**Background**

Repair shops and plate makers face steel and iron plates, rings and castings one at a time. On planers and milling machines this is slow and leaves the face uneven. They need a vertical spindle rotary surface grinder that takes heavy cuts and leaves a flat face.

**Goals**

- Grind plates up to 1,700 mm across corners, and work up to 1,000 mm high and 1,800 kg. The holding face is at least 950 mm across.
- Hold the work with nothing on the face being ground. If the hold is lost, feed and work rotation stop.
- Load by overhead crane from straight above.
- Remove 125 cm³ of steel a minute; finish flat within 0.03 mm.
- Turn the work at 7 to 18 rpm.
- Feed down by power at 0.15 to 1.5 mm/min and stop at a stored size; feed by hand in steps of 0.015 mm or finer.
- Still grind 5 mm plate when the abrasive has worn by 40 mm.

**Constraints**

- Six machines a year.
- Floor plot 8 m by 4.3 m with all doors open; headroom 5.5 m; dry mass up to 30 t; holding face no higher than 1.4 m.
- Supply 460 V, three phases, 60 Hz; connected load up to 100 kW.
- The bonded abrasive may run at up to 28 m/s.
- Wet grinding with water-based coolant, at least 450 litres carried by the machine. Two shifts a day among grit and spray.
- Each site builds its own splash enclosure with a switch. Coolant and power feed must stay off while it is open.
- Gaps above the wheel keep fingers out to ISO 13857.

The maker is a machine tool builder with sheet metal, welding, grinding, heavy and light machining, coil winding and electrical shops. Foundries, forges, moulders, extruders, gear cutters, heat treaters, platers and component dealers supply it.

## Design

**What the plate asks of the wheel**

The wheel must cross the centre of the turning work and still reach 850 mm out, the rim of the largest plate. If its rim just crosses the centre, its diameter must be 850 mm, and that leaves no width of abrasive to spare. I take 914 mm, with twelve segments between radii of about 400 and 457 mm. With the spindle 430 mm from the chuck's axis, the centre lies under the segments and the far rim reaches 430 + 457 = 887 mm.

Speed follows from the abrasive's limit. On 60 Hz a twelve-pole motor runs at 600 rpm, which gives 28.7 m/s: too fast. Fourteen poles give 514 rpm and 24.6 m/s. I allow 75 kW, or 36 J for each mm³ at 125 cm³/min. That is 1,390 N m, and 75,000 / 24.6 = 3.0 kN at the rim. I reckon three times that as thrust, so 9 kN pushes the head up.

**Who moves, table or column**

The crane needs the chuck clear of the head. A travelling column would move column and head, about 13.5 t by estimate; a travelling table moves about 3 t and the work. The table travels, by 1,470 mm. At the loading end the largest plate then stands 437 mm clear of the wheel guard.

The table rides on a flat and a vee way, 1,350 mm apart. Its 1,250 mm long wings stay wholly on the ways at both ends. A 1.1 kW gearmotor, a 300 mm pinion and a rack move it at 68 mm/s with 13 kN, against about 4.5 kN of friction.

**A head that stays down**

The head weighs about 6 t by estimate, or 59 kN. A counterweight would ease lifting, but if it took more than 50 kN, the 9 kN thrust could lift the head through the nut's play. I leave it out, so the nut always bears on one flank. The price is an estimated 130 to 200 N at the handwheel to raise the head by hand; that is the rapid motor's work.

The screw is a 3 in Acme of 12.7 mm lead, standing on a thrust bearing in the column. At its 62 mm neck and 1.6 m length it would buckle at about 590 kN, ten times the load. A 20:1 worm turns it. The 3 kW rapid motor lifts 80 kN at 9.2 mm/s.

One turn of the worm is 12.7 / 20 = 0.635 mm, and fifty marks on the dial make 0.0127 mm each. For power feed, a motor geared straight to the worm would have to creep at 0.24 rpm for 0.15 mm/min. Instead a small crank motor drives a pawl on a fifty-tooth ratchet: 8 to 160 strokes a minute give 0.10 to 2.03 mm/min in the dial's own steps. An encoder on the screw reads the height whether the feed clutch is open or shut.

**The spindle**

A belt from a four-pole motor would pull sideways: 1,390 N m on a 500 mm pulley is 5.6 kN before any pretension, and the bearings would pass its changes on to the face. So the motor is built round the spindle. With a rotor of 598 mm by 220 mm the shear in the air gap is only 11 kPa, which a fan on the rotor should cool; the warming at 75 kW has yet to be measured.

Two angular contact bearings carry the spindle. Twelve springs lift it with 12.5 kN against roughly 9 kN of rotating weight. It therefore sits against the lower bearing in the direction in which grinding pushes it.

**Squaring the column**

Scraping the column's sole until the spindle stands square would mean lifting 13.5 t for each try. Instead the column stands on three M100 x 3 bushings, 3 mm clear of the bed. One degree on the rear bushing moves it 0.008 mm, and over the 1,560 mm between supports that tilts the spindle by 0.006 mm across the chuck. Last of all, the wheel grinds the chuck in place.

**Holding and turning the work**

Clamps would stand in the wheel's way, so the chuck is magnetic: a 1,067 mm steel body with twelve coils, and twelve brass rings between its poles. The brass is 30 mm deep and ends 2 mm above the coils' pockets, so little flux can bypass the work. I expect about 30 N/cm². An electro-permanent chuck would hold through a mains failure, but we can turn and wind this one ourselves, and a reversing current frees the work. That weakness can throw the work, so a battery must feed coils and control until the wheel stands; a run-down timed without the brake, which needs the mains, sets its size.

The chuck rests on a bronze ring of 650 to 830 mm in an oil bath. Work, chuck and thrust come to about 37 kN, a mean of 0.18 MPa. A plate that covers the centre and is cut evenly passes on no more than the wheel's 1,390 N m. A wide ring without a middle, or a plate that is high at its rim, can pass on more. The bronze ring's friction comes on top: at a coefficient of 0.02, 37 kN at 370 mm radius take 270 N m. A ring can ask for up to 3.0 kN × 850 mm + 270 N m = 2,820 N m.

A 4 kW motor on an inverter would give only 1,640 N m through a 12.5:1 reducer. Through one of 25:1 it gives 3,290 N m up to 10.7 rpm. That leaves room for two and a half times the friction, as 0.02 is a guess. For more speed the inverter goes past 60 Hz, to about 100 Hz at 18 rpm, and the torque falls as the speed rises: 2,820 N m last to 12 rpm, and 1,950 N m are left at 18 rpm. That still turns an evenly cut plate, which asks for 1,660 N m; wide rings must turn slower or be fed below full power. If the inverter reports a fault, the controller stops the feed. A 7.5 kW motor would turn them at 18 rpm too, but its 300 mm flange would stand 7 mm above the drive box.

**Castings for six machines a year**

Base, column, head and table are GJL-300 iron, cast round foam patterns; stored wooden patterns for a 5.65 m bed would see little use. Most walls are 30 mm, the rooms between the base's ribs open downwards, and the castings are stress-relieved before milling. Ways and rails are separate C45 bars, hardened and ground, so the iron needs no hardening.

Drive shafts are turned from C45. Covers, tank and cabinet are laser-cut, folded or rolled, so they need no press tools. The motor's laminations are laser-cut and bonded too. The segment holder is ductile iron: each 2.8 kg segment pulls outwards with 3.4 kN, and its two clamps press it with about 18 kN.

The other motors, reducers, rolling bearings, clutch, encoder, pump, valves, switchgear and segments are bought.

The base holds 400 litres in a sump from which swarf is raked up a slope. Another 110 litres stand in a tank beside it, joined by a soft hose so that the bed can be levelled alone.

**Putting it together**

The base is levelled on twelve wedges and gets its ways and traverse drive. The table goes on with its drive, then the chuck. The column follows with rails, worm box and screw. The head is built up with motor and spindle and lowered over the rails; keep plates and taper gibs close it. Guard, wheel, dresser and feed box come next, then tank, pipes, cabinet and wiring. The spindle is squared and the chuck ground.

**Check against the brief**

- Plate of 1,700 mm: met. The parked dresser leaves 1,900 mm of swing, and the wheel reaches 887 mm.
- Height 1,000 mm: met, 1,120 mm at the upper switch.
- Work of 1,800 kg: met, rated 2,000 kg. Thrust at the plate's rim adds about 0.22 MPa to the bronze ring's 0.18 MPa, and bronze in oil takes several.
- Holding face: met, 1,067 mm against 950 mm.
- Clear upper face: met; holding force to be tested.
- Stop on lost hold: wired, to be tested. Holding through a mains failure: missed. Without the battery, it releases the magnet while the wheel still coasts.
- Crane loading: met, 437 mm clear of the guard.
- 125 cm³/min: missed as lasting work, for want of a cooler; for a few minutes, and 0.03 mm flatness, to be tested. Five minutes at 75 kW would warm 510 litres by about 10 K, and half an hour by 60 K: the tank needs a fan-blown cooler for the full 75 kW. The chuck's 3,290 N m cover the 2,820 N m of the widest rings up to 10.7 rpm; at 12 rpm only 4% is left, so the bronze ring's friction must be measured first.
- Work speed: met, 7 to 18 rpm; above 12 rpm the widest rings can't be ground at full power. The buyer has to be asked whether they must be; if so, drive box and inverter must grow for a 7.5 kW motor. The torque is to be tested.
- Power feed: met, 0.10 to 2.03 mm/min. Hand step: met, 0.0127 mm. Stored size: to be tested.
- Worn abrasive: met. After 50 mm of wear the wheel still reaches the chuck's face; guard and dresser must be reset by hand.
- Six a year: the processes suit it; not costed.
- Plot: met, 6.6 by 3.3 m shut, about 7.2 by 3.9 m for the swinging doors, of 8 by 4.3 m.
- Headroom: met, 5.0 m of 5.5 m over the hose loops with the head up.
- Mass: estimated at 26 t, to be weighed.
- Loading height: met, 1,225 mm of 1,400 mm.
- Supply: 460 V met, 100 kW not shown. The 86 kW are rated outputs; at 86% efficiency they would draw all 100 kW. The motors' losses must be measured, and the cooler may draw no more than is then left. That rules out a refrigerating one, which would draw about a third of the 75 kW it removes.
- Abrasive speed: met, 24.6 m/s of 28 m/s.
- Coolant: met, 510 litres against 450. Sump and tank need raking out at least every shift, and after every two hours of full cutting, as this leaves 7.5 litres of solid steel an hour, and several times that as loose swarf; eight hours of it could fill most of the sump.
- Two shifts: ways, rails and nut are oiled automatically; life to be tested.
- Enclosure switch: an input is provided, the interlock to be tested. It is a single input of the ordinary controller, where one fault could keep coolant and feed on; a guard relay that cuts both must be added. The machine must not grind until the site's enclosure is fitted.
- Gaps above the wheel: met, 4 mm round cover and pipes over the guard's whole 50 mm lift. Off centre, a gap can reach 8 mm; ISO 13857 then asks for 20 mm of depth, and the faceplate turns 29 mm below the cover.

**Loose work, hot coolant and an open enclosure**

The model below still lacks battery, cooler and guard relay. All three must be in before release. For the battery, the wheel's run-down has to be timed, and charging and changeover worked out; the coils alone take 110 V × 8 A = 0.9 kW. For the cooler, the warmest coolant that the work's flatness allows has to be found, which sets its size, and a way to keep grit out of it.

design.py (build123d, millimetres) builds the pieces and their assembly, and ends with product, the parts list, where each made piece names the folder of its shop programs. Its other words: bodies: what moves as one, the first standing still; joins: how the copies of a body hold; joints: a tree, each at 0 in the pose drawn; lifts_off: kept on by its weight, or free to be pulled out; stops: copies that meet at the end of a range; loops: pins that close a linkage; couples: gears, screws, belts and cables; followers: pushed along until they touch; cables: drawn only; order: each copy with the way it comes from, and how far; show: about six seconds of the product at work; beside: lies by the product; pushed: stays until it is moved on; yearly: how many are made in a year; spec: the ratings, loads, sizes and flows of such a product; drives: what moves each axis; tools: tool points with their payload; unit: two parts of one bought reducer or screw; harnesses: wires and cables with their ends, holds and runs, cut to length; fills: oil, gas, sand, potting or vacuum in a vessel, not drawn; tolerances: datums, sizes and fits that matter, by piece. Part 1 of 11:

FILE: design.py
"""Vertical spindle rotary surface grinder: 914 mm segmented wheel, 1067 mm magnetic chuck, 75 kW."""

import functools
import math
from typing import NamedTuple

from build123d import *


CUT, KEEP = Mode.SUBTRACT, Mode.INTERSECT
UP, DOWN, LEFT, RIGHT, FRONT, BACK = (0, 0, 1), (0, 0, -1), (-1, 0, 0), (1, 0, 0), (0, -1, 0), (0, 1, 0)
SIDES = (-1, 1)
FILM = 0.05  # oil film on ways and thrust faces
PLAY = 0.08  # running fits, off the shaft
TIGHT = 0.03  # press fits, on the shaft
FIRM, DRIVEN = 0.06, 0.09  # press fits of thin bushes and over 50 across, and those over 150
SLIP, RING_PLAY = 0.05, 0.2  # spigots, and those over 600 across, off the shaft
SLIDING = 0.02  # keyed shafts in the hollow shafts of reducers, g6
K5 = 0.01  # seats of the feed screw's ball bearings, ISO 286
BACKLASH = 0.08  # of a pair of gears, in modules
BOND, RETAINER = 0.2, 0.07  # a side: for epoxy, and for retaining compound
SHOULDER_R, CORNER_R, HOB_NOSE = 1, 0.5, 0.25  # inside corners of hardened pieces: shoulders; keyways and counterbores; tooth roots, in modules
WALL, CORE_STOCK = 30, 8  # walls and ribs of the large castings, and what their cores leave to bore
SHEET = 3  # lids, trays and guards
SOCKET_HEIGHT, FITTING_HEIGHT = 14, 18  # M12 sockets; push-in fittings for hose of 6
G18, G12, G34, G1, G2 = (9.73, 0.907), (20.96, 1.814), (26.44, 1.814), (33.25, 2.309), (59.6, 2.309)  # pipe threads to ISO 228: diameter, pitch
G112 = (47.8, 2.309)
# IEC frame, B5: flange, its thickness, hole circle, spigot, shaft, its length, body, its length
IEC = {112: (250, 12, 215, 180, 28, 60, 220, 350), 132: (300, 14, 265, 230, 38, 80, 270, 385)}

# Base: origin on the floor, in the middle of the loading end.
BED_HALF, BED_LENGTH, BED_SOLE, BED_TOP, DECK_TOP = 750, 5650, 40, 985, 1245
BED_DECK = 45  # its thickness under the column
BAND_HALF, BAND_BOTTOM, BAND_END = 765, 790, 4300
TROUGH_HALF, TROUGH_END, SILL_TOP = 615, 3230, 655
WELL_HALF, WELL_START, WELL_END, WELL_FLOOR = 650, 3320, 3600, 550
DRAIN_Y, DRAIN_Z, DRAIN_D = 2960, 378, G2[0]
TROUGH_FLOOR = [(40, 600), (1400, 400), (DRAIN_Y, 345), (TROUGH_END, 370)]  # y, z
# The base holds 400 l of coolant in a sump, from which the swarf is raked up the slope; it spills over a weir and returns to the pump's tank
SUMP_HALF, SUMP_SLOPE, SUMP_FLOOR, WEIR_BOX, WEIR_TOP, WEIR_WALL = 480, (1880, 2210), BED_SOLE + WALL, (130, 400), 350, 25
RETURN_Y, RETURN_Z, RETURN_D, RETURN_WALL, RETURN_BORE, RETURN_SEAT, RETURN_STUB = 2860, 125, 88.9, 4, 76, (89.2, 30), 36  # 3 in pipe
RETURN_HOSE, RETURN_HUMP, RETURN_CLIP = (88, 98, 100), 21, 37  # bore, outside, length; the hump gives 8 each way as the bed is levelled
SUMP_DRAIN_Y, SUMP_DRAIN_Z, SUMP_VALVE_SIZE = 3400, 87, (G112, 38, 100)  # thread, bore, length; the bore reaches 2 below the sump's floor
BED_RIBS = [0, 640, 1230, 1850, 2450, 3030, WELL_END, 4250, 4950, BED_LENGTH - WALL]
FOOT_YS, FOOT_X = (220, 1130, 2050, 2950, 3870, 5000), 730
INSET_FOOT_YS, FOOT_INSET = FOOT_YS[2:4], 30  # beside the tank, to leave room for a ring spanner
ANCHOR_YS = (495, 4880)
WAY_X, WAY_WIDTH, WAY_HEIGHT, VEE_HEIGHT, VEE_LAND, WAY_START, WAY_LENGTH = 675, 120, 40, 55, 40, 20, 3180
WAY_SEAT, WAY_CAP = 5, (26, 4)  # each way lies against the outer shoulder of its sunk seat
WAY_SCREW_YS = range(90, WAY_LENGTH, 300)
CABLEWAY_X, CABLEWAY_Z, FLOOR_PAD_Z = -570, 250, 440  # cored holes in the ribs; pads on the trough's floor
STOP_SIZE = (60, 100, 60)  # along the travel, across, high
BUFFER, BUFFER_STUD = (50, 20), 15  # the table at full speed strikes it with 9 kN
LATTICE_Y, LATTICE_CELLS, LATTICE_PITCH, LATTICE_HEIGHT, LATTICE_SHEET = 3290, 9, 140, 180, 4

# Table traverse: rack and pinion
TABLE_STROKE = 1470
TRAVERSE_Y, TRAVERSE_Z, TRAVERSE_D, TRAVERSE_END_D, TRAVERSE_RATIO = 1650, 585, 60, 55, 200
RACK_MODULE, TRAVERSE_TEETH, RACK_WIDTH, RACK_TEETH = 6, 50, 60, 84
TRAVERSE_PAD, TRAVERSE_BOX_WIDTH, TRAVERSE_MOTOR_X, TRAVERSE_MOTOR_Y = 760, 180, -875, 2040
TRAVERSE_BUSH, TRAVERSE_SEAL = (TRAVERSE_D, 75, 70), (TRAVERSE_D, 75, 8)  # bore, outside, length
PEDESTAL, WALL_BOSS, BOSS_R, PINION_HUB = (-148, -48), 530, 70, (110, -45, 70)  # along the shaft, to the left
TRAVERSE_KEYS = ((TRAVERSE_D, 15, 90), (TRAVERSE_END_D, TRAVERSE_PAD + 85, 125))  # shaft, middle, length
GEARMOTOR_PAD, RACK_FLANGE = (205, 130), (58, 20)
PINION_GUARD_X, PINION_GUARD_HALF, PINION_GUARD_HEIGHT = (-85, 44), 175, 275
SENSOR_XS, SENSOR_Y, SENSOR_D, SENSOR_GAP, SENSOR_STAND, SENSOR_LENGTH, SENSOR_REACH = (-170, -230), 1340, 18, 3, 25, 60, 64
DOG_SIZE, OVERTRAVEL = (30, 70, 12), 15  # a dog trips its sensor so far before the stop block
CHAIN_X, CHAIN_END_Y, CHAIN_R, CHAIN_SIZE, CHAIN_PITCH, TRAY_LENGTH = 200, -50, 125, (54, 36), 49, 960
TABLE_BUNDLE, BOX_BUNDLE, CLAMP_AXIS = 17.2, 16, CHAIN_SIZE[1] / 2

# Table: origin on the chuck's axis, level with the bed's top.
CHUCK_Y = 845
WING_FRONT, WING_BACK, WING_HALF, WING_SOLE, WING_TOP, WAY_ROOM = -575, 675, 760, 4, 90, 3
BODY_HALF, BODY_END, TABLE_BOTTOM = 595, 555, -210
DRUM_R, DRUM_BORE_R, DRUM_TOP, BATH_FLOOR = 530, 505, 195, -10
BOX_HALF, BOX_FRONT, BOX_TOP, BOX_WALL, BOX_LID_END, BOX_ROOF = 260, -1210, 178, 25, -825, 115
PLATE_SEAT_X, HORN_HALF, HORN_END, HUB_R, HUB_TOP, ROOM_ROOF = 190, 60, 865, 130, 50, 40
OIL_Y, OIL_Z, OIL_GROOVE, OIL_GROOVE_YS, VEE_GROOVE_X = -420, 70, (8, WAY_HEIGHT + 2), (-500, 600), 40  # groove: width, floor
WIPER_THICK, WIPER_PLATE, PINION_COVER_HALF, PINION_COVER_THICK, COVER_WALL_ARC, GASKET = 8, 2, 127.5, 12, 28, 1
DRUM_NOTCH_HALF, END_SEAL = 131.5, (6, 25)  # at each end of the notch a pad of sponge rubber is squeezed by a third
RING_BEARING_R, RING_BEARING_Z, RING_GROOVES, RING_GROOVE = (325, 415), 65, 8, (10, 3)
CHUCK_BUSH, CHUCK_BUSH_Z, CHUCK_PLAY = (150, 180, 130), -80, 0.15
CHUCK_SEAL, PINION_SEAL, CHAMBER_D, CHAMBER_FLOOR = (130, 160, 12), (60, 80, 10), 150, -185
NECK_Z, NECK_RECESS, LEAD_BORE, SPINDLE_FLANGE, SPINDLE_PILOT = -98, (96, 22), 40, (250, 25), 100
CARRIER_SIZE, CARRIER_SPIGOT, SLIP_RING_RS, SLIP_RING_SIZE = (126, 15), 3, (21, 40), (12, 14)
BRUSH_BLOCK, BRUSH_HOLDER, HOLDER_FOOT, BRUSH_SIZE = (130, 18), (14, 36), (10, 10), (10, 22)  # diameter, height
BRUSH_SPRING_D, BRUSH_SPRING_WIRE, BRUSH_SPRING_FITTED, BRUSH_SPRING_FREE = 8, 0.5, 15, 25  # 2 N
CHUCK_D, CHUCK_TOP, CHUCK_RIM_Z, CHUCK_BODY_R, CHUCK_BODY_Z, CHUCK_PLATE_Z = 1067, 240, 200, 500, 115, 85
CHUCK_RIM = [(CHUCK_BODY_R, CHUCK_BODY_Z), (CHUCK_BODY_R, CHUCK_RIM_Z), (CHUCK_D / 2, CHUCK_RIM_Z), (CHUCK_D / 2, CHUCK_TOP - 2), (CHUCK_D / 2 - 2, CHUCK_TOP)]
COIL_RS, COIL_WIDTH, COIL_HEIGHT = range(36, 455, 38), 16, 93  # poles 28 wide at the face
COIL_TURNS, COIL_WIRE, MAGNET_VOLTS, MAGNET_AMPS = 140, 2.24, 110, 8  # twelve coils in series hold with about 30 N/cm2
RESIN, LEAD_GROOVE, LEAD_ANGLE, CROSSING = 2, (20, 12), 22.5, (16, 7)
FACE_RING_WIDTH, FACE_RING_DEPTH = 10, 30
PLATE_O_RING, O_RING_GROOVE = (938, 4), (5.4, 3)  # bore, cord; width, depth
SKIRT_Z, SKIRT_BORE, SKIRT_HEIGHT, SKIRT_SHEET, GEAR_PILOT = 184, CHUCK_D + 0.5, 50, 5, (7, 5)
GEAR_MODULE, RING_TEETH, PINION_TEETH, GEAR_Z, RING_GEAR_BORE = 8, 118, 18, 15, 850
PINION_Y, PINION_SHAFT_D, PINION_ROOM, PINION_Z = -GEAR_MODULE * (RING_TEETH + PINION_TEETH) / 2, 50, 180, (12, 82)
CHUCK_MOTOR_Y, CHUCK_MOTOR_Z, MOTOR_PLATE, PLATE_SLOT_ZS = -1125, 35, 20, (-110, -150)
CHUCK_REDUCER_HALF, CHUCK_REDUCER_HEIGHT, CHUCK_REDUCER_NOSE = 165, 145, 300
BEVEL_STAGE, HELICAL_STAGE, MESH_GAP = (30, 75), (30, 300), 1  # pitch diameters in the chuck reducer
PINION_SHOULDER = TABLE_BOTTOM + BOX_WALL + CHUCK_REDUCER_HEIGHT
ROOF_END = PINION_Y - 112
PINION_KEY = (PINION_SHAFT_D, PINION_SHOULDER - 60, 90)
COUPLING_D, COUPLING_HUB, COUPLING_GAP, LINE_KEY = 65, 35, 20, 28  # jaw coupling size 28
END_GUARD_Y, END_GUARD_SHEET, GUARD_ARM_D, ARM_THREAD, ARM_RELIEF = -1640, 8, 48, (24, 2), (21, 4)
ARM_BLOCK_THICK, ARM_BLOCK_X, JOG_CONDUIT_D, JOG_CONDUIT_Y = 50, (-70, 64), 19, -40
GUARD_ARMS = ((-176, -30), (195, 150))  # x, z

# Column: origin in the middle of the rails' seat, on the sole.
COLUMN_Y, COLUMN_GAP, STUD_DEPTH, STUD_BOSS = 3670, 3, 95, (200, 150)
COLUMN_HALF, COLUMN_DEPTH, COLUMN_HEIGHT, NECK_HALF = 560, 1930, 2880, 470
RECESS_HALF, RECESS_DEPTH, RECESS_BOTTOM, SHELF_TOP, SHELF_THICK = 210, 350, 560, 1000, 100
SUPPORTS, SUPPORT_HEIGHT, SUPPORT_THREAD, SUPPORT_WASHER = ((-655, 200), (655, 200), (0, 1760)), 450, 100, 30
SUPPORT_PITCH, SUPPORT_GRIP, SUPPORT_NECK, SUPPORT_LUG, SUPPORT_FLATS = 3, 110, 90, 20, 145
RAIL_WIDTH, RAIL_THICK, RAIL_LENGTH, RAIL_CHAMFER, RAIL_SCREW_X = 190, 110, 2950, 3, 420
COLUMN_DOWEL, RAIL_DOWEL_Z, RAIL_DOWEL_MOUTH, RAIL_OIL_X = (16, 60), 1250, 24, 520
HEAD_DOWN, HEAD_UP, LOW_OVERTRAVEL = 1170, 20, 5  # worn segments reach the chuck where the lower switch trips, so far before the stop
SCREW_Y, SCREW_D, SCREW_LEAD, SCREW_JOURNAL, SCREW_TAIL = 150, 76.2, 12.7, 60, 45  # Acme 3 in - 2
WORM_Y, WORM_Z, WORM_RATIO, WORM_BOX_HALF, WORM_BOX_HEIGHT, WORM_END = 280, 752, 20, 147, 170, (30, 50)
WORM_D, WORM_LENGTH, WORM_WHEEL_D = 56, 90, 216
THRUST_BEARING, TOP_BEARING, SCREW_BUSH = (60, 110, 35), (50, 110, 27), (SCREW_JOURNAL, 75, 70)  # 51312; 6310, which wants a shoulder of 61
SCREW_NECK, CIRCLIP, CIRCLIP_GROOVE, TOP_BEARING_FLOAT = 62, (47, 57, 2), 2.15, 3  # DIN 471; the outer ring slides in its bore
ENCODER_SIZE, ENCODER_BORE, ENCODER_STAND, ENCODER_RING = (80, 40), 30, 5, (58, 14)  # it reads the head's height at the screw, whether the clutch is open or shut
SCREW_KEY, THRUST_SEAT = (SCREW_TAIL, WORM_Z, 140), 8
BRACKET_HALF, BRACKET_YS, BRACKET_THICK, BRACKET_HUB, DRIP_R = 290, (-100, 210), 40, 150, 63
RAPID_FLANGE_X = -650
OVAL_PAD, OVAL_PAD_AT = (430, 350, 6), (1030, 1830)
SQUARE_PAD = ((1280, 1430), (565, 690))  # for the rating plate
CROSS_SHAFT_D, SHAFT_END, WORM_SLEEVE, SLEEVE_X = 42, 50, (WORM_END[0], 55, 100), WORM_BOX_HALF + 2  # sleeve: bore, outside, length
RAPID_BORES, RAPID_ENDS = (IEC[132][4], WORM_END[0]), (RAPID_FLANGE_X + IEC[132][5] + COUPLING_GAP, -WORM_BOX_HALF - WORM_END[1] - COUPLING_GAP)  # at the motor, at the worm
SWITCH_PIVOT, SWITCH_LEVER, SWITCH_ROLLER, SWITCH_HEIGHT, TOP_SENSOR_STAND = -58, 85, 22, 42, 17
SWITCH_PRETRAVEL = round(SWITCH_LEVER * math.sin(math.radians(25)))  # its contacts change over at 25 degrees
FEED_PAD_X, FEED_BOX_DEPTH, FEED_FLOOR, FEED_LID = 575, 255, 25, 20
FEED_BOX_Y, FEED_BOX_Z = (140, 760), (622, 1350)  # its cast walls clear the clutch gear by 10
HAND_Y, HAND_Z, HAND_SHAFT_D, HANDWHEEL_D, HANDWHEEL_HUB = WORM_Y + 160, WORM_Z + 120, 30, 406, (70, 60)
FEED_MODULE, FEED_TEETH, FEED_GEAR_X, FEED_GEAR_WIDTH, FEED_BUSH = 4, 50, 760, 30, (HAND_SHAFT_D, 38, 20)
HAND_SEAT, HAND_HUB, CLUTCH_D, CLUTCH_HUB, CLUTCH_LENGTH, ARMATURE, COIL_FLANGE = 32, 60, 130, 70, 70, 24, (170, 6)
DIAL_RIM, DIAL_HUB, DIAL_TICKS, TICK_MARGIN, TICK_DEPTH = (260, 20), (64, 40), ((50, 12), (10, 22)), 4, 0.3  # ticks: how many, how long
SMALL_SENSOR = (12, 36)
# Power feed: a crank swings the rocker through 15 degrees; its pawl leaves the shield and takes the ratchet one tooth on.
# 8 to 160 strokes a minute give 0.10 to 2.03 mm/min. The motor parks with the pawl on the shield, which frees the handwheel
RATCHET_D, RATCHET_TEETH, RATCHET_DEPTH, RATCHET_WIDTH, RATCHET_X, PAWL_NOSE = 200, 50, 7, 10, 704, 1.5
ROCKER_X, ROCKER_THICK, ROCKER_REACH, PAWL_PIVOT, PAWL_REACH = 678, 20, 200, (-44, 122), 60
CRANK_D, CRANK_THROW, CRANK_SHAFT, LINK_LENGTH, LINK_THICK, PIVOT_SIZE = 80, 26, 14, 200, 15, (12, 16)
LINK_BUSH, LINK_WIDTH = (PIVOT_SIZE[0], 18, LINK_THICK), 32
PAWL_SHIELD_TOP, PAWL_SHIELD_THICK, FEED_MOTOR_PAD, FEED_MOTOR_HEIGHT = 102, 4, 5, 68

# Head: origin on the spindle's axis, in the wheel's face.
SPINDLE_Y, WHEEL_Z = 2745, 2340
CONE_R, CONE_Z, HEAD_R, HEAD_Z, BAND_R, BAND_Z, HEAD_TOP = 300, 270, 520, 530, 600, 795, 1070
RIB_ANGLES, PORT_ANGLES, HANGER_ANGLES = (15, 45, 60, 75, 90), (-90, -45, 0, 45, 90), (-97, -30, 30, 97)  # from the front
PORT_Z, PORT_SIZE = 900, (250, 118)
CHEEK_X, CHEEK_THICK, CHEEK_BOTTOM, CHEEK_TOP = 595, 40, 370, 2180
SLIDE_HALF, SLIDE_FRONT, SLIDE_WEB, SLIDE_BOTTOM, SLIDE_TOP = 630, 590, 800, 90, 2330
RAIL_BACK = COLUMN_Y - SPINDLE_Y
RAIL_FACE = RAIL_BACK - RAIL_THICK
GIB_LENGTH, GIB_WIDTH, GIB_THIN, GIB_THICK, GIB_STUD, GIB_STUD_DEPTH, GIB_RISE, GIB_LUG = 1620, 76, 12, 28, 48, 36, 55, 16
GIB_STUD_LENGTH, GIB_STUD_STAND = 140, 112  # the nuts set a gib 0.3 tighter or looser
GIB_SLOPE = (GIB_THICK - GIB_THIN) / GIB_LENGTH
GUIDE_TOP, KEEP_SEAT, KEEP_BACK, KEEP_INNER = SLIDE_BOTTOM + GIB_LENGTH, RAIL_BACK + 10, RAIL_BACK + 75, 480
NUT_Y, NUT_D, NUT_LENGTH, NUT_FLANGE, LUG_Z = RAIL_BACK + SCREW_Y, 120, 170, (190, 40), (1510, 1690)
PAD_X, PAD_SIZE, PAD_Z = 235, (100, 20, 540), 1940
GUARD_R, GUARD_Z, GUARD_SHEET, HOOP_HEIGHT, HANGER_R, HANGER_D, HANGER_LUG_Z = 605, (18, 259), 6, 25, 635, 40, (610, 700)
LABYRINTH = (191, CONE_Z - 25, CONE_Z + 8)  # the lower cap's bore, from and to
WHEEL_R, SEGMENTS, SEGMENT_SEAT, SEGMENT_WIDTH, SEGMENT_HEIGHT, SEGMENT_CROWN = 457, 12, 400, 186, 150, 150
HOLDER_BOTTOM, HOLDER_TOP, HOLDER_PILOT, FACEPLATE_R, FACEPLATE_TOP = 55, 185, 400, 320, 235
SEGMENT_WEAR = 50  # head, guard and dresser follow the wheel's face so far; then the segments are set down on spacers
# A clamp is level with the holder's rim, and bears with its whole height on new and on set-down segments.
# At 80 N m its screw presses each with 18 kN, against 3.4 kN of centrifugal force
CLAMP_R, CLAMP_HEIGHT = 462, 44
CLAMP_Z = HOLDER_BOTTOM + CLAMP_HEIGHT / 2
SPACER_SIZE, SPACER_R = (120, 40), SEGMENT_SEAT + 20.5  # along the seat, across; the seat keeps it from turning
GUTTER_RS, GUTTER_ZS, GUTTER_LIP, GUTTER_DRAIN, GUTTER_FEED_R = (326, 382), (173, 205), 368, 18, 346  # the holder's coolant gutter
NOSE_Z, NOSE_D = (130, 240), (120, 147.5)  # taper 1:4
FACEPLATE_HUB_Z, NOSE_WASHER = NOSE_Z[0] - 3, (100.5, 180, 16)  # the washer spans the taper's mouth
LOWER_BEARING, LOWER_BEARING_Z = (160, 340, 68), 290  # 7332 B
UPPER_BEARING, UPPER_BEARING_Z = (120, 260, 55), 1075  # 7324 B
STATOR_D, STATOR_BORE, AIR_GAP, CORE_Z, CORE_LENGTH, STATOR_SLOTS, ROTOR_BARS = 850, 600, 0.9, 620, 220, 84, 66  # 14 poles
SLOT_SIZE, BAR_D, BAR_CIRCLE, ROTOR_BORE, END_RING, END_TURNS = (45, 11), 14, 581, 460, 20, 75
BAR_HOLE, END_RING_DS, BAR_SLIT, SLOT_MOUTH, END_TURNS_R = BAR_D + 0.1, (520, 598), 2, (4, 2), 370  # mouth: width, depth
SUPPLY_VOLTS, SUPPLY_HZ, WHEEL_AMPS, SLOT_TURNS, LAMINATION = 460, 60, 128, 18, 0.5  # in delta, two paths of 126 turns a phase: 0.74 T in the gap
ROTOR_SEAT, ROTOR_SEAT_Z, SPIDER_RS = 140, (600, 860), (105, 195)
SHIELD_THICK, SHIELD_HUB_R, SHIELD_HUB_TOP, SLEEVE_D, FAN_RING = 22, 205, 1165, 300, (390, 490, 25)
# Cooling, 0.3 m3/s: in at the band's ports, through the windows and the baffle's grille to the fan, down behind the core, and out at the cone's back
AIR_WINDOW, AIR_WINDOW_Z, AIR_OUTLET, AIR_OUTLET_Z, AIR_OUTLETS, AIR_OUTLET_PITCH = (220, 46), 995, (150, 20), 485, 17, 7.5
BAFFLE_Z, BAFFLE_DS, BAFFLE_LEDGE, FAN_R, MOTOR_FLOOR = 965, (ROTOR_SEAT, 970), (452, 25), 350, CONE_Z + 45  # ledge: inner radius, height
GRILLE_ROWS, GRILLE_SLOT = ((108, 30), (172, 48)), (56, 12)  # rows: radius, slots
SPRINGS, SPRING_CIRCLE, SPRING_D, SPRING_WIRE, SPRING_FITTED, SPRING_FREE, SPRING_Z = 12, 350, 32, 6, 70, 80, 1103  # 12.5 kN
LOWER_TOP, UPPER_TOP = LOWER_BEARING_Z + LOWER_BEARING[2], UPPER_BEARING_Z + UPPER_BEARING[2]
SHIELD_SPIGOT, GAP_SEAL_TOP, LOWER_CAP_D, GREASE_Z, HEAD_PAD_R, HEAD_PAD_HALF = 990, 420, 450, 284, 430, 118
# The spindle's locknuts, DIN 981: thread, pitch, outside, width; the face that each clamps, and the way that this looks
LOCKNUTS = {"Nose": ((100, 2, 130, 18), FACEPLATE_HUB_Z - NOSE_WASHER[2], -1), "Lower": ((LOWER_BEARING[0], 3, 210, 25), LOWER_TOP, 1),
            "Rotor": ((ROTOR_SEAT, 2, 180, 22), ROTOR_SEAT_Z[1], 1), "Upper": ((UPPER_BEARING[0], 2, 155, 20), UPPER_TOP, 1)}
NUT_SLOTS = {"Nose": (10, 4), "Lower": (16, 7), "Rotor": (14, 6), "Upper": (12, 5)}  # width, depth
# Their lock washers MB20, MB32, MB28 and MB24, DIN 5406: thickness, ring, over the outer tabs, width of the inner tab, and from that tab across the bore
LOCK_WASHERS = {"Nose": (1.75, 120, 142, 12, 96.5), "Lower": (2.5, 182, 217, 18, 154), "Rotor": (2, 160, 192, 16, 135), "Upper": (2, 138, 164, 14, 115)}
TAB_PLAY, THREAD_RELIEF = 1, 5  # round the inner tab in the spindle's groove
NOSE_KEY, ROTOR_KEY = (sum(NOSE_D) / 2, sum(NOSE_Z) / 2 - 3, 80), (ROTOR_SEAT, sum(ROTOR_SEAT_Z) / 2, 200)
SLIDE_GROOVE, SLIDE_GROOVE_ZS, SLIDE_INNER, DOG_SHEET = (8, 2), (250, 1450), 360, 5  # groove: width, depth
DRESSER_AT, DRESSER_D, DRESSER_REACH, DRESSER_PARK, DRESSER_SWING, DRESSER_Z = (700, 400), 40, 420, 166, 44, (400, 800)  # it parks behind the wheel, outside the work's swing
ARM_HUB_Z, ARM_TIP_Z, ARM_SECTION, ARM_BEND, ARM_SEAT = 90, -57, (25, 50), 50, 25  # upper faces of the dresser's arm; thick, wide
BARREL_D, BARREL_LAND, LEVER_THICK, LEVER_REACH, PLUNGER_PIN, PLUNGER_LIFT = 88, 60, 25, 250, 8, 8
BRACKET_FOOT, BRACKET_WEB, BRACKET_SCREW_Y = (142, 20), 56, 55
STAR_D, STAR_THICK, STAR_PIN, STAR_XS, FORK_D, FORK_ZS, FORK_SLOT, FORK_STEM = 32, 3, 6, (-6.15, -3.05, 0.05, 3.15), 30, (-42, -6), 12.5, (16, -104)
NOZZLE_D, NOZZLE_WALL, NOZZLE_Z, NOZZLE_AT = 17.2, 2.3, 440, (400, -360)  # 3/8 in pipe; its jet lands 406 from the chuck's axis
PIPE_CROSSING, DECK_BORE = 355, 940  # both leave the guard room to rise
GUARD_GAP = 4  # round the wheel cover and the pipes: too narrow for a fingertip, ISO 13857
DRESSER_STOP_R, PLUNGER_R, LEVER_TOP = 34, 62, DRESSER_Z[1] + FILM + LEVER_THICK
# The dresser's shaft slides on a key in the lever, and hangs in a hand nut that feeds it up
DRESSER_THREAD, HAND_NUT_SKIRT, HAND_NUT_RIM, DRAG_PLUNGER = (30, 2), (DRESSER_D + 1, 52, 60), (80, 25), (8, 22)
HAND_NUT_TOP, DRESSER_KEY = HAND_NUT_SKIRT[2] + HAND_NUT_RIM[1], (DRESSER_D, LEVER_TOP - LEVER_THICK / 2, LEVER_THICK)
DRESSER_KEYWAY = (DRESSER_D, DRESSER_KEY[1] - SEGMENT_WEAR / 2, LEVER_THICK + SEGMENT_WEAR)
DRESSER_THREAD_ZS = (round(LEVER_TOP) + 10, round(LEVER_TOP) + HAND_NUT_TOP + 2)
COVER_Y, COVER_SHEET, UPPER_COVER_HEIGHT, LOWER_COVER_HEIGHT, COVER_DEPTH, COVER_LAP = 695, 4, 700, 670, 90, 60
COVER_LAND, COVER_SPLAY, COVER_DISH = 45, 85, 65  # the covers are dished between splayed wings
COVER_RETURN, COVER_PLAY = 30, (1.5, 0.5)  # play: at each side, and fore and aft

# Services.
TANK_PLAN, TANK_HEIGHT, TANK_SHEET = [(-870, 1680), (-1070, 1680), (-1280, 3560), (-870, 3560)], 226, 4
PUMP_AT, TANK_SEAM_Y = (-1005, 3400), 2800
BAFFLE_X, BAFFLE_YS, BAFFLE_TOP = -130, (520, 1500), 205  # from the tank's front corner
SCREEN_Y, SCREEN_SHEET, SCREEN_GUIDE = 900, 2, (8, 10, 2)
MANIFOLD_SIZE, PUMP_HOSE, WHEEL_HOSE, HOSE_BEND, TAIL_LENGTH, ELBOW_RISE = (120, 140, 120), (32, 42), (25, 32), 160, 50, 50
WASH_VALVE_SIZE, WHEEL_VALVE_SIZE = (G1, 25, 75), (G34, 20, 65)  # thread, bore, length
VALVE_SHUT = -90  # the wash valve stays shut until the shop's wash-down hose is on the pipe's end
REDUCER_LENGTH, FITTING_LENGTH, NIPPLE = 50, 40, 14  # the fittings' male threads are a nipple long
WASH_D, WASH_WALL, WASH_BEND, WASH_THREAD = 48.3, 3.2, 200, (2.209, 22)  # 1 1/2 NPT: pitch, length
WASH_RUN = [(-850, 33, 716), (-850, 3200, 799), (-850, 3690, 920), (-850, 3865, 920)]
PIPE_D, PIPE_WALL, PIPE_BEND, PIPE_STANDOFF, PIPE_THREAD = 26.9, 2.6, 45, 40, 18  # 3/4 in pipe
WALL_PIPE_ENDS = ((-100, 460, 160), (0, 280, 60))  # how far the lower end lies along and below the upper, and the upper goes in
CONDUIT_D, CONDUIT_WALL, CONDUIT_LENGTH, CONDUIT_STOP, CONDUIT_THREAD = 60.3, 3.6, 540, 102, (2.209, 26)  # 2 NPT: pitch, length
WHEEL_PIPE_TOP, DRAIN_REACH = 1200, 190
CABINET_SIZE, CABINET_SHEET, PLINTH_HEIGHT, PLINTH_SHEET, CABINET_RETURN = (1200, 500, 1980), 2, 100, 4, 40
PLINTH_FOOT, PLINTH_ANCHORS = (55, 460), (14, 30, 400)  # width, length; holes for M12 floor anchors: diameter, from the side, pitch
DOOR_DEPTH, DOOR_GAP, DOOR_SWING, HINGE_ZS = 22, 2, 180, (400, 1780)
DOOR_XS, DOOR_HALF, DOOR_SEAL, SEAL_INSET, STRIP_WEB = (1.5 - CABINET_SIZE[0] / 2, -0.5), CABINET_SIZE[2] / 2 - 2, 15, 12, 20
LATCH_D, LATCH_SQUARE, CAM_THICK, CAM_REACH, BEZEL_D, VENT_HOLE, VENT_FRAME = 20, 8, 4, 45, 32, 177, (214, 14)
# The mounting plate, seen through the doors: x to the right, y up from the floor
PANEL_HALF, PANEL_YS, PANEL_FLANGE, POST_SIZE, DIN_RAIL, TERMINAL_Z = 545, (330, 1900), 20, (40, 15), (480, 35, 7.5), 40
PANEL_BAR = 25  # square
DUCT_XS, DUCT_YS, DUCT_WIDTH, DUCT_HEIGHT, DUCT_WALL, DUCT_SLOTS = (-230, 474), (640, 1020, 1380, 1760), 60, 100, 2, (12, 25)  # slots: width, pitch
DUCT_LENGTHS = (DUCT_XS[1] - DUCT_XS[0] - DUCT_WIDTH - 6, DUCT_YS[-1] - DUCT_YS[0] + DUCT_WIDTH)  # across, upright
DUCT_BRANCHES = [round((y - sum(DUCT_YS) / len(DUCT_YS)) / DUCT_SLOTS[1]) * DUCT_SLOTS[1] for y in DUCT_YS]
ROW_YS, STRIP_Y, FEEDER_X = [(low + high) // 2 for low, high in zip(DUCT_YS, DUCT_YS[1:])], 470, -400
LINK_BAR, LINK_BAR_HOLES, LINK_BAR_YS, POLE_PITCH, GEAR_FOOT = (120, 20, 3), 96, (740, 990, 1230), 35, (14, 4)  # foot: width, thickness
FEEDER_D, FEEDER_GLAND, FEEDER_CLAMP = 38, 50, (70, 30, 60)  # the cables of 70 mm2
RECTIFIER_PLATE, TRANSFORMER_SIZE, BRIDGE_SIZE, BRAKE_UNIT, FLOOR_PAD = (270, 370, 8), (228, 190, 125), (29, 10), (32, 60, 22), 12
BOARD_SIZE, BOARD_HOLES, STANDOFF = (160, 110, 1.6), [(s * 74, y) for s in SIDES for y in (-49, -7, 49)], 12
FUSE_HOLDER = (39.25, 31)  # the hole under its middle


def facing(point, way, across=None):
    """A place at point whose z axis points along way."""
    across = across or (RIGHT if abs(way[0]) < 0.5 else BACK)
    return Plane(origin=point, x_dir=across, z_dir=way).location


def around(count, start=0):
    return [Rot(0, 0, start + k * 360 / count) for k in range(count)]


def circle_of(place, diameter, count, z=0, way=UP, start=0):
    return [place * turn * facing((diameter / 2, 0, z), way) for turn in around(count, start)]


def corners_of(place, x, y, z=0):
    return [place * Pos(i * x, j * y, z) for i in SIDES for j in SIDES]


# Places of the modules, and of the pieces that are screwed to them.
BASE = Location()
TABLE = Pos(0, CHUCK_Y, BED_TOP)
COLUMN = Pos(0, COLUMN_Y, DECK_TOP + COLUMN_GAP)
HEAD = Pos(0, SPINDLE_Y, WHEEL_Z)
CABINET = Pos(-1560, 5130, 0)

FEET = [Pos(s * (FOOT_X - FOOT_INSET * (y in INSET_FOOT_YS)), y, 0) * Rot(0, 0, 90 - 90 * s) for s in SIDES for y in FOOT_YS]
FLAT_WAY, VEE_WAY = (Pos(s * WAY_X, WAY_START, BED_TOP) for s in SIDES)
STOPS = [facing((TROUGH_HALF - 60, CHUCK_Y + y + s * (BODY_END + BUFFER[1] + STOP_SIZE[0] / 2), BED_TOP - 90), UP, BACK) for s, y in zip(SIDES, (0, TABLE_STROKE))]
TABLE_STOPS, BUFFER_SEAT = [STOPS[0] * Rot(0, 0, 180), STOPS[1]], facing((-STOP_SIZE[0] / 2, 0, STOP_SIZE[2] / 2), LEFT)
HEAD_STOP = facing((0, COLUMN_Y + RECESS_DEPTH, WHEEL_Z + LUG_Z[0] - HEAD_DOWN - STOP_SIZE[0] / 2), FRONT, UP)
LATTICE = Pos(0, LATTICE_Y, BED_TOP)
TRAVERSE = facing((0, TRAVERSE_Y, TRAVERSE_Z), LEFT)  # z out to the left, x to the rear, y down
TRAVERSE_REDUCER = TRAVERSE * Pos(0, 0, TRAVERSE_PAD)
TRAVERSE_BUSHES = [TRAVERSE * Pos(0, 0, z) for z in (PEDESTAL[1] - 12 - TRAVERSE_BUSH[2], WALL_BOSS + 12)]
TRAVERSE_SEALS = [TRAVERSE * facing((0, 0, PEDESTAL[1] - 1), DOWN), TRAVERSE * Pos(0, 0, WALL_BOSS + 1)]
GREASE_NIPPLES = [bush * facing((0, -BOSS_R, TRAVERSE_BUSH[2] / 2), FRONT) for bush in TRAVERSE_BUSHES]
PINION_GUARD = Pos(0, TRAVERSE_Y, FLOOR_PAD_Z)
RACK = Pos(0, TRAVERSE_Y, TRAVERSE_Z + RACK_MODULE * TRAVERSE_TEETH / 2)  # on the pitch line, over the pinion
RACK_BACK = BED_TOP + TABLE_BOTTOM - RACK.position.Z
SENSORS = [Pos(x, SENSOR_Y, BED_TOP + TABLE_BOTTOM - DOG_SIZE[2] - SENSOR_GAP - SENSOR_STAND) for x in SENSOR_XS]
SENSOR_BRACKET = Pos(sum(SENSOR_XS) / 2, SENSOR_Y + SENSOR_REACH, FLOOR_PAD_Z)
DOGS = [facing((x, SENSOR_Y - travel + side * (OVERTRAVEL - DOG_SIZE[1] / 2), BED_TOP + TABLE_BOTTOM), DOWN) for x, side, travel in zip(SENSOR_XS, SIDES, (0, TABLE_STROKE))]
CHAIN = TABLE * Pos(CHAIN_X, CHAIN_END_Y, TABLE_BOTTOM - CLAMP_AXIS)  # its moving end
CHAIN_ENDS = [CHAIN * Pos(0, 0, CLAMP_AXIS) * Rot(0, 180, 0), CHAIN * Pos(0, TABLE_STROKE / 2, -2 * CHAIN_R - CLAMP_AXIS)]
TRAY = CHAIN_ENDS[1] * Pos(0, -60, -SHEET)
CHAIN_CLAMPS = [end * Pos(0, -25, 0) for end in CHAIN_ENDS]
BOX_CLAMP = TABLE * Pos(CHAIN_X - 10, -900, TABLE_BOTTOM + BOX_WALL)
CLAMPED = facing((0, 0, CLAMP_AXIS), BACK)  # the bundle in a cable clamp
TROUGH_GLAND = Pos(CHAIN_X, 1310, FLOOR_PAD_Z)
# place, half width and half length of each pad in the trough
TROUGH_PADS = [*((PINION_GUARD * Pos(-15, s * (PINION_GUARD_HALF + 20), 0), 60, 25) for s in SIDES), (SENSOR_BRACKET, 60, 35), (TROUGH_GLAND, 35, 35),
               (TRAY * Pos(0, 60, 0), 35, 55), (TRAY * Pos(0, TRAY_LENGTH - 30, 0), 50, 25)]

CHUCK_REDUCER = TABLE * Pos(0, PINION_Y, TABLE_BOTTOM + BOX_WALL)
CHUCK_PINION = TABLE * Pos(0, PINION_Y, 0)
PINION_TURN = Rot(0, 0, 90)  # one tooth points at the ring gear
CHUCK_MOTOR = TABLE * facing((0, CHUCK_MOTOR_Y, CHUCK_MOTOR_Z), BACK)
CHUCK_LAYSHAFT = CHUCK_REDUCER * Pos(0, -sum(HELICAL_STAGE) / 2 - MESH_GAP, 0)
CHUCK_INPUT = TABLE * facing((0, PINION_Y - CHUCK_REDUCER_NOSE, CHUCK_MOTOR_Z), FRONT)
COUPLINGS = [facing((shaft * Pos(0, 0, IEC[112][5] + COUPLING_GAP / 2)).position, BACK) for shaft in (CHUCK_MOTOR, CHUCK_INPUT)]
LINE_SHAFT = COUPLINGS[0] * Pos(0, 0, COUPLING_GAP / 2)
LINE_SHAFT_LENGTH = round(COUPLINGS[1].position.Y - COUPLINGS[0].position.Y) - COUPLING_GAP
LINE_KEYS = [(IEC[112][4], z, LINE_KEY) for z in (COUPLING_HUB / 2, LINE_SHAFT_LENGTH - COUPLING_HUB / 2)]
MOTOR_PLATE_PLACE = TABLE * facing((0, CHUCK_MOTOR_Y, 0), FRONT)
PINION_COVER_TOP = BOX_ROOF + GASKET + PINION_COVER_THICK
END_SEALS = [TABLE * Pos(s * (DRUM_NOTCH_HALF - END_SEAL[0] / 2), -490, 0) for s in SIDES]
DIPSTICK = CHUCK_PINION * Pos(0, -50, PINION_COVER_TOP)
OIL_DRAIN = TABLE * facing((325, 325, BATH_FLOOR - WALL - 5), DOWN)
DISTRIBUTOR = TABLE * facing((400, -230, BATH_FLOOR - WALL - 8), DOWN)
DISTRIBUTOR_PORTS = [DISTRIBUTOR * Pos(x, 0, 25 + FITTING_HEIGHT) for x in (-20, 0, 20)]
OIL_FITTINGS = [TABLE * facing((s * 480, OIL_Y, ROOM_ROOF - 5), DOWN) for s in SIDES]
OIL_PLUGS = [TABLE * facing((s * WING_HALF, OIL_Y, OIL_Z), (s, 0, 0)) for s in SIDES]
OIL_GROOVE_XS = (-WAY_X, WAY_X - VEE_GROOVE_X, WAY_X + VEE_GROOVE_X)
HUB_GLAND = TABLE * facing((HUB_R + 5, -50, -145), RIGHT)
CARRIER_Z = NECK_Z - CARRIER_SIZE[1]
SLIP_RING_Z = CARRIER_Z - SLIP_RING_SIZE[1]
BRUSH_PLACES = [TABLE * Pos(0, SLIP_RING_RS[0], 0) * Rot(0, 0, 180), TABLE * Pos(-SLIP_RING_RS[1], 0, 0), TABLE]  # plus, minus, earth
HOLDER_Z, BRUSH_Z = CHAMBER_FLOOR + BRUSH_BLOCK[1], SLIP_RING_Z - BRUSH_SIZE[1]
COIL_Z = CHUCK_BODY_Z + LEAD_GROOVE[1]
FLAT_WIPERS, VEE_WIPERS = ([TABLE * Pos(s * WAY_X, y, 0) * Rot(0, 0, turn) for y, turn in ((WING_FRONT, 0), (WING_BACK, 180))] for s in SIDES)
APRONS = [TABLE * Pos(s * 570, -BODY_END, 50) for s in SIDES]
END_GUARD = TABLE * Pos(0, END_GUARD_Y, 0)
ARMS = [TABLE * facing((x, CHUCK_MOTOR_Y, z), FRONT, across) for (x, z), across in zip(GUARD_ARMS, (DOWN, RIGHT))]
ARM_BLOCKS = [arm * Pos(0, 0, 200) for arm in ARMS]
WORK = TABLE * Pos(110, -45, CHUCK_TOP)
WORK_SIZE = (400, 30)

RAILS = [COLUMN * Pos(s * (COLUMN_HALF - RAIL_WIDTH / 2), 0, RAIL_LENGTH / 2) * Rot(0, 90 - 90 * s, 0) for s in SIDES]
RAIL_FITTINGS = [rail * facing((-RAIL_WIDTH / 2, -RAIL_THICK / 2, 0), LEFT) for rail in RAILS]
SUPPORT_PLACES = [COLUMN * Pos(x, y, 0) for x, y in SUPPORTS]
FEED_SCREW = COLUMN * Pos(0, SCREW_Y, 0)
FEED_REDUCER = FEED_SCREW * Pos(0, 0, WORM_Z)
TOP_BRACKET = FEED_SCREW * Pos(0, 0, COLUMN_HEIGHT)
BRACKET_DROP = TOP_BRACKET.position.Z - WHEEL_Z - LUG_Z[1] - HEAD_UP  # its hub is the head's upper stop
TOP_BEARING_Z = COLUMN_HEIGHT - BRACKET_DROP + 10
SCREW_THREAD = (SHELF_TOP + THRUST_BEARING[2] + 55, TOP_BEARING_Z - 10)
DRIP_FITTING = TOP_BRACKET * Pos(0, DRIP_R, BRACKET_THICK)
ENCODER, SCREW_TOP = TOP_BRACKET * Pos(0, 0, BRACKET_THICK), COLUMN_HEIGHT + BRACKET_THICK + ENCODER_STAND + ENCODER_SIZE[1] + ENCODER_RING[1] + 2
ENCODER_LEAD = ENCODER * Rot(0, 0, 45) * facing((0, ENCODER_SIZE[0] / 2 + 15, ENCODER_STAND + ENCODER_SIZE[1] / 2), BACK)
CROSS = COLUMN * facing((0, WORM_Y, WORM_Z), RIGHT)  # z to the right, x to the rear, y up
HAND = COLUMN * facing((0, HAND_Y, HAND_Z), RIGHT)
CLUTCH_GEAR = CROSS * Pos(0, 0, FEED_GEAR_X) * Rot(0, 0, 2 * math.degrees(math.atan2(HAND_Z - WORM_Z, HAND_Y - WORM_Y)) + 180 / FEED_TEETH)
RAPID_MOTOR = CROSS * Pos(0, 0, RAPID_FLANGE_X)
RAPID_COUPLINGS = [CROSS * Pos(0, 0, x + s * COUPLING_GAP / 2) for s, x in zip(SIDES, RAPID_ENDS)]
WORM_SLEEVE_PLACE, WORM_SHOULDER = CROSS * Pos(0, 0, SLEEVE_X), SLEEVE_X + WORM_SLEEVE[2]
CLUTCH = CROSS * Pos(0, 0, FEED_GEAR_X)
CLUTCH_COIL = CLUTCH * Pos(0, 0, -CLUTCH_LENGTH - COIL_FLANGE[1])
FEED_BOX = COLUMN * facing((FEED_PAD_X, 0, 0), RIGHT)
FEED_BOX_LID = FEED_BOX * Pos(0, 0, FEED_BOX_DEPTH)
FEED_FACE_X = FEED_PAD_X + FEED_BOX_DEPTH + FEED_LID
FEED_HUB_END = FEED_FACE_X - FEED_LID - FEED_GEAR_X - 0.2
DIAL, HANDWHEEL = (HAND * Pos(0, 0, FEED_FACE_X + z) for z in (2, 43))
GRIP = HANDWHEEL * Pos(HANDWHEEL_D / 2 - 18, 0, 76)
RAPID_KEYS = [(d, x - s * COUPLING_HUB / 2, LINE_KEY) for s, d, x in zip(SIDES, RAPID_BORES, RAPID_ENDS)]
FEED_KEYS = ((WORM_SLEEVE[0], WORM_SHOULDER - SHAFT_END / 2, 36), (HAND_SHAFT_D, FEED_GEAR_X - (CLUTCH_LENGTH + ARMATURE) / 2, 36))
HAND_KEYS = ((HAND_SEAT, (RATCHET_X + FEED_GEAR_X) / 2, 50), (HAND_SEAT, FEED_GEAR_X + 32, 50), (HAND_SHAFT_D, FEED_FACE_X + 72, 36))
ROCKER_LEAN = math.degrees(math.asin(CRANK_THROW / ROCKER_REACH))
ROCKER = HAND * Pos(0, 0, ROCKER_X) * Rot(0, 0, ROCKER_LEAN)
LINK, PAWL_EYE = (ROCKER * Pos(*eye, ROCKER_THICK) * Rot(0, 0, -ROCKER_LEAN) for eye in ((0, ROCKER_REACH), PAWL_PIVOT))
PAWL = PAWL_EYE * Rot(0, 0, math.degrees(math.asin((HAND.position.Z + PAWL_SHIELD_TOP + PAWL_NOSE - PAWL_EYE.position.Z) / PAWL_REACH)))
PIVOTS = [PAWL_EYE, LINK, LINK * Pos(LINK_LENGTH, 0, 0)]
CRANK = PIVOTS[2] * Pos(CRANK_THROW, 0, -ROCKER_THICK)
FEED_MOTOR = CRANK * Pos(0, 0, FEED_PAD_X + FEED_FLOOR + FEED_MOTOR_PAD - ROCKER_X)
PAWL_SHIELD = HAND * Pos(0, 0, RATCHET_X - PAWL_SHIELD_THICK - 1)
SHIELD_POST, HAND_BOSS = PAWL_SHIELD * Pos(-138, 30, 0), HAND * Pos(0, 0, ROCKER_X - 0.1)
FEED_BOSSES = ((CLUTCH_COIL, COIL_FLANGE[0] + 6), (HAND_BOSS, 70), (SHIELD_POST, 56))
FEED_MOTOR_LEAD, CLUTCH_LEAD = FEED_MOTOR * facing((28, 165, 38), BACK), CLUTCH_COIL * Rot(0, 0, 20) * Pos(0, 125, 20)
AMMETER = FEED_BOX_LID * Pos(HAND_Y, 1220, FEED_LID)
FEED_CLAMP = HAND * Pos(-205, 215, FEED_PAD_X + FEED_FLOOR)
OIL_MANIFOLD = COLUMN * facing((COLUMN_HALF + 40, 320, COLUMN_HEIGHT - 170), RIGHT)
MANIFOLD_PORTS = [OIL_MANIFOLD * facing((x, 0, -FITTING_HEIGHT), DOWN) for x in (-38, -27, 27, 38)]  # on its back
HEAD_SWITCH = COLUMN * facing((-COLUMN_HALF, 340, 1060), LEFT)
SWITCH_ARM, SWITCH_LEAD = HEAD_SWITCH * Pos(SWITCH_PIVOT, 0, 0), HEAD_SWITCH * facing((60, 0, SWITCH_HEIGHT / 2), RIGHT)
TOP_SENSOR = facing((0, COLUMN_Y + RECESS_DEPTH, WHEEL_Z + LUG_Z[1] + HEAD_UP - OVERTRAVEL), FRONT)  # sees the nut's lug

KEEP_PLATES = [HEAD * Pos(s * SLIDE_HALF, KEEP_SEAT, SLIDE_BOTTOM) for s in SIDES]
GIBS = [HEAD * Pos(s * RAIL_OIL_X, RAIL_BACK + FILM, SLIDE_BOTTOM) for s in SIDES]
GIBS += [HEAD * Pos(COLUMN_HALF + FILM, RAIL_FACE + RAIL_THICK / 2, SLIDE_BOTTOM) * Rot(0, 0, -90)]

GIB_STUDS = [gib * Pos(0, GIB_STUD, GIB_LENGTH) for gib in GIBS]
HEAD_DOG = Pos(22 - SLIDE_HALF, SPINDLE_Y + KEEP_BACK, HEAD_SWITCH.position.Z + SWITCH_ROLLER / 2 + HEAD_DOWN - LOW_OVERTRAVEL - SWITCH_PRETRAVEL)
RAIL_WIPERS = [HEAD * facing((s * (COLUMN_HALF - RAIL_WIDTH / 2), RAIL_FACE, SLIDE_BOTTOM), DOWN) for s in SIDES]
CORE_KEY = Pos((ROTOR_BORE - ROTOR_SEAT) / 2, 0, 0)
AIR_BAFFLE = HEAD * Pos(0, 0, BAFFLE_Z)
WHEEL_COVER = HEAD * Pos(0, 0, CONE_Z - GUARD_SHEET)
SLEEVE_TOP = SPRING_Z + SPRING_FITTED + 25
SPINDLE_NIPPLES = [HEAD * facing((0, -HEAD_PAD_R, GREASE_Z), FRONT), HEAD * Pos(0, -95, SLEEVE_TOP + 12)]
FEED_NUT = HEAD * Pos(0, NUT_Y, LUG_Z[0])
PADS = [HEAD * Pos(s * PAD_X, SLIDE_WEB, PAD_Z) for s in SIDES]
HANGERS = [HEAD * Rot(0, 0, a) * Pos(0, -HANGER_R, 0) for a in HANGER_ANGLES]
SPRING_PLACES = circle_of(HEAD, SPRING_CIRCLE, SPRINGS, SPRING_Z)
SLEEVE_PIN = Rot(0, 0, 180 / SPRINGS) * Pos(SPRING_CIRCLE / 2, 0, 0)
DRESSER = HEAD * Pos(*DRESSER_AT, 0)
DRESSER_BRACKETS = [DRESSER * Pos(0, 0, z) for z in (DRESSER_Z[1] - BARREL_LAND, DRESSER_Z[0])]
DRESSER_ARM = DRESSER * Rot(0, 0, DRESSER_PARK)
DRESSER_LEVER = DRESSER * Pos(0, 0, DRESSER_Z[1] + FILM)
DRESSER_PIN = DRESSER_ARM * facing((0, 0, ARM_HUB_Z - ARM_SECTION[0] / 2), BACK)
HAND_NUT = DRESSER * Pos(0, 0, LEVER_TOP)
NUT_DRAG = HAND_NUT * facing((DRESSER_THREAD[0] / 2, 0, HAND_NUT_TOP - HAND_NUT_RIM[1] / 2), RIGHT)
PLUNGER, DRESSER_GRIP = (DRESSER_LEVER * Pos(*at, LEVER_THICK) for at in ((-PLUNGER_R, 0), (0, -LEVER_REACH)))
FORK = DRESSER_ARM * Pos(DRESSER_REACH, 0, 0) * Rot(0, 0, -140)  # under the segments its pin points at the spindle
STARS = FORK * facing((0, 0, -STAR_D / 2 - 0.3), RIGHT)
UPPER_COVER = HEAD * Pos(0, COVER_Y, SLIDE_BOTTOM)
LOWER_COVER = UPPER_COVER * Pos(0, 0, COVER_LAP - UPPER_COVER_HEIGHT)
COVER_SLIDE = HEAD_DOWN - (LOWER_COVER.position.Z - LOWER_COVER_HEIGHT - WELL_FLOOR)
HEAD_CONDUIT = HEAD * facing((-SLIDE_HALF, 765, 2230), LEFT)
WHEEL_PIPE = HEAD * Pos(CHEEK_X + PIPE_STANDOFF, 200, 0)
GUTTER_FEED = Pos((WHEEL_PIPE.position - HEAD.position).normalized() * GUTTER_FEED_R)
SEGMENT_PLACES = [HEAD * turn * Pos(SEGMENT_SEAT, 0, 0) for turn in around(SEGMENTS)]
CLAMP_PLACES = [HEAD * turn * Pos(CLAMP_R, 0, CLAMP_Z) for turn in around(SEGMENTS, 180 / SEGMENTS)]
STOWED_SPACERS = [facing((0, BED_LENGTH, 290), BACK) * place for place in GridLocations(140, 60, 3, SEGMENTS // 3)]  # on the base's back while the segments are new

TANK = Pos(*TANK_PLAN[0], 0)
PUMP = Pos(*PUMP_AT, TANK_HEIGHT + TANK_SHEET)
DRAIN = facing((-BED_HALF, DRAIN_Y, DRAIN_Z), LEFT)
RETURN_PORT = facing((-BED_HALF, RETURN_Y, RETURN_Z), LEFT)
WALL_PLUG = facing((-BED_HALF, 1170, 635), LEFT)
TANK_GAP, RETURN_LENGTH = -BED_HALF - TANK_PLAN[0][0] - TANK_SHEET, RETURN_STUB + RETURN_SEAT[1]
RETURN_PIPE, RETURN_MIDDLE = (RETURN_PORT * Pos(0, 0, z) for z in (TANK_GAP - RETURN_STUB, TANK_GAP / 2))
SCREEN_GUIDES = [TANK * Pos(x, SCREEN_Y, TANK_SHEET) * Rot(0, 0, turn) for x, turn in ((0, 90), (BAFFLE_X + TANK_SHEET / 2, -90))]
SCREEN = TANK * Pos((BAFFLE_X + TANK_SHEET / 2) / 2, SCREEN_Y, TANK_SHEET)
PUMP_OUTLET = PUMP * facing((0, -120, 150), FRONT)
MANIFOLD = facing((-BAND_HALF, 4030, WASH_RUN[-1][2]), LEFT)
MANIFOLD_INLET = MANIFOLD * Pos(0, 0, MANIFOLD_SIZE[2])
INLET_TAIL = MANIFOLD_INLET * facing((-40, 0, ELBOW_RISE), LEFT)
# A valve's z axis is the way of the flow, and its x axis the stem.
WASH_VALVE = facing((WASH_RUN[0][0], MANIFOLD.position.Y - MANIFOLD_SIZE[0] / 2, MANIFOLD.position.Z), FRONT, UP)
WHEEL_VALVE = facing((WASH_RUN[0][0], MANIFOLD.position.Y, MANIFOLD.position.Z + MANIFOLD_SIZE[1] / 2), UP, LEFT)
SUMP_VALVE = facing((BED_HALF, SUMP_DRAIN_Y, SUMP_DRAIN_Z), RIGHT, UP)
WASH_REDUCER = WASH_VALVE * Pos(0, 0, WASH_VALVE_SIZE[2])
VALVE_TAIL, PIPE_TAIL = WHEEL_VALVE * Pos(0, 0, WHEEL_VALVE_SIZE[2]), WHEEL_PIPE * Pos(0, 0, WHEEL_PIPE_TOP)
WASH_SLOPE = (Vector(WASH_RUN[1]) - Vector(WASH_RUN[0])).normalized()
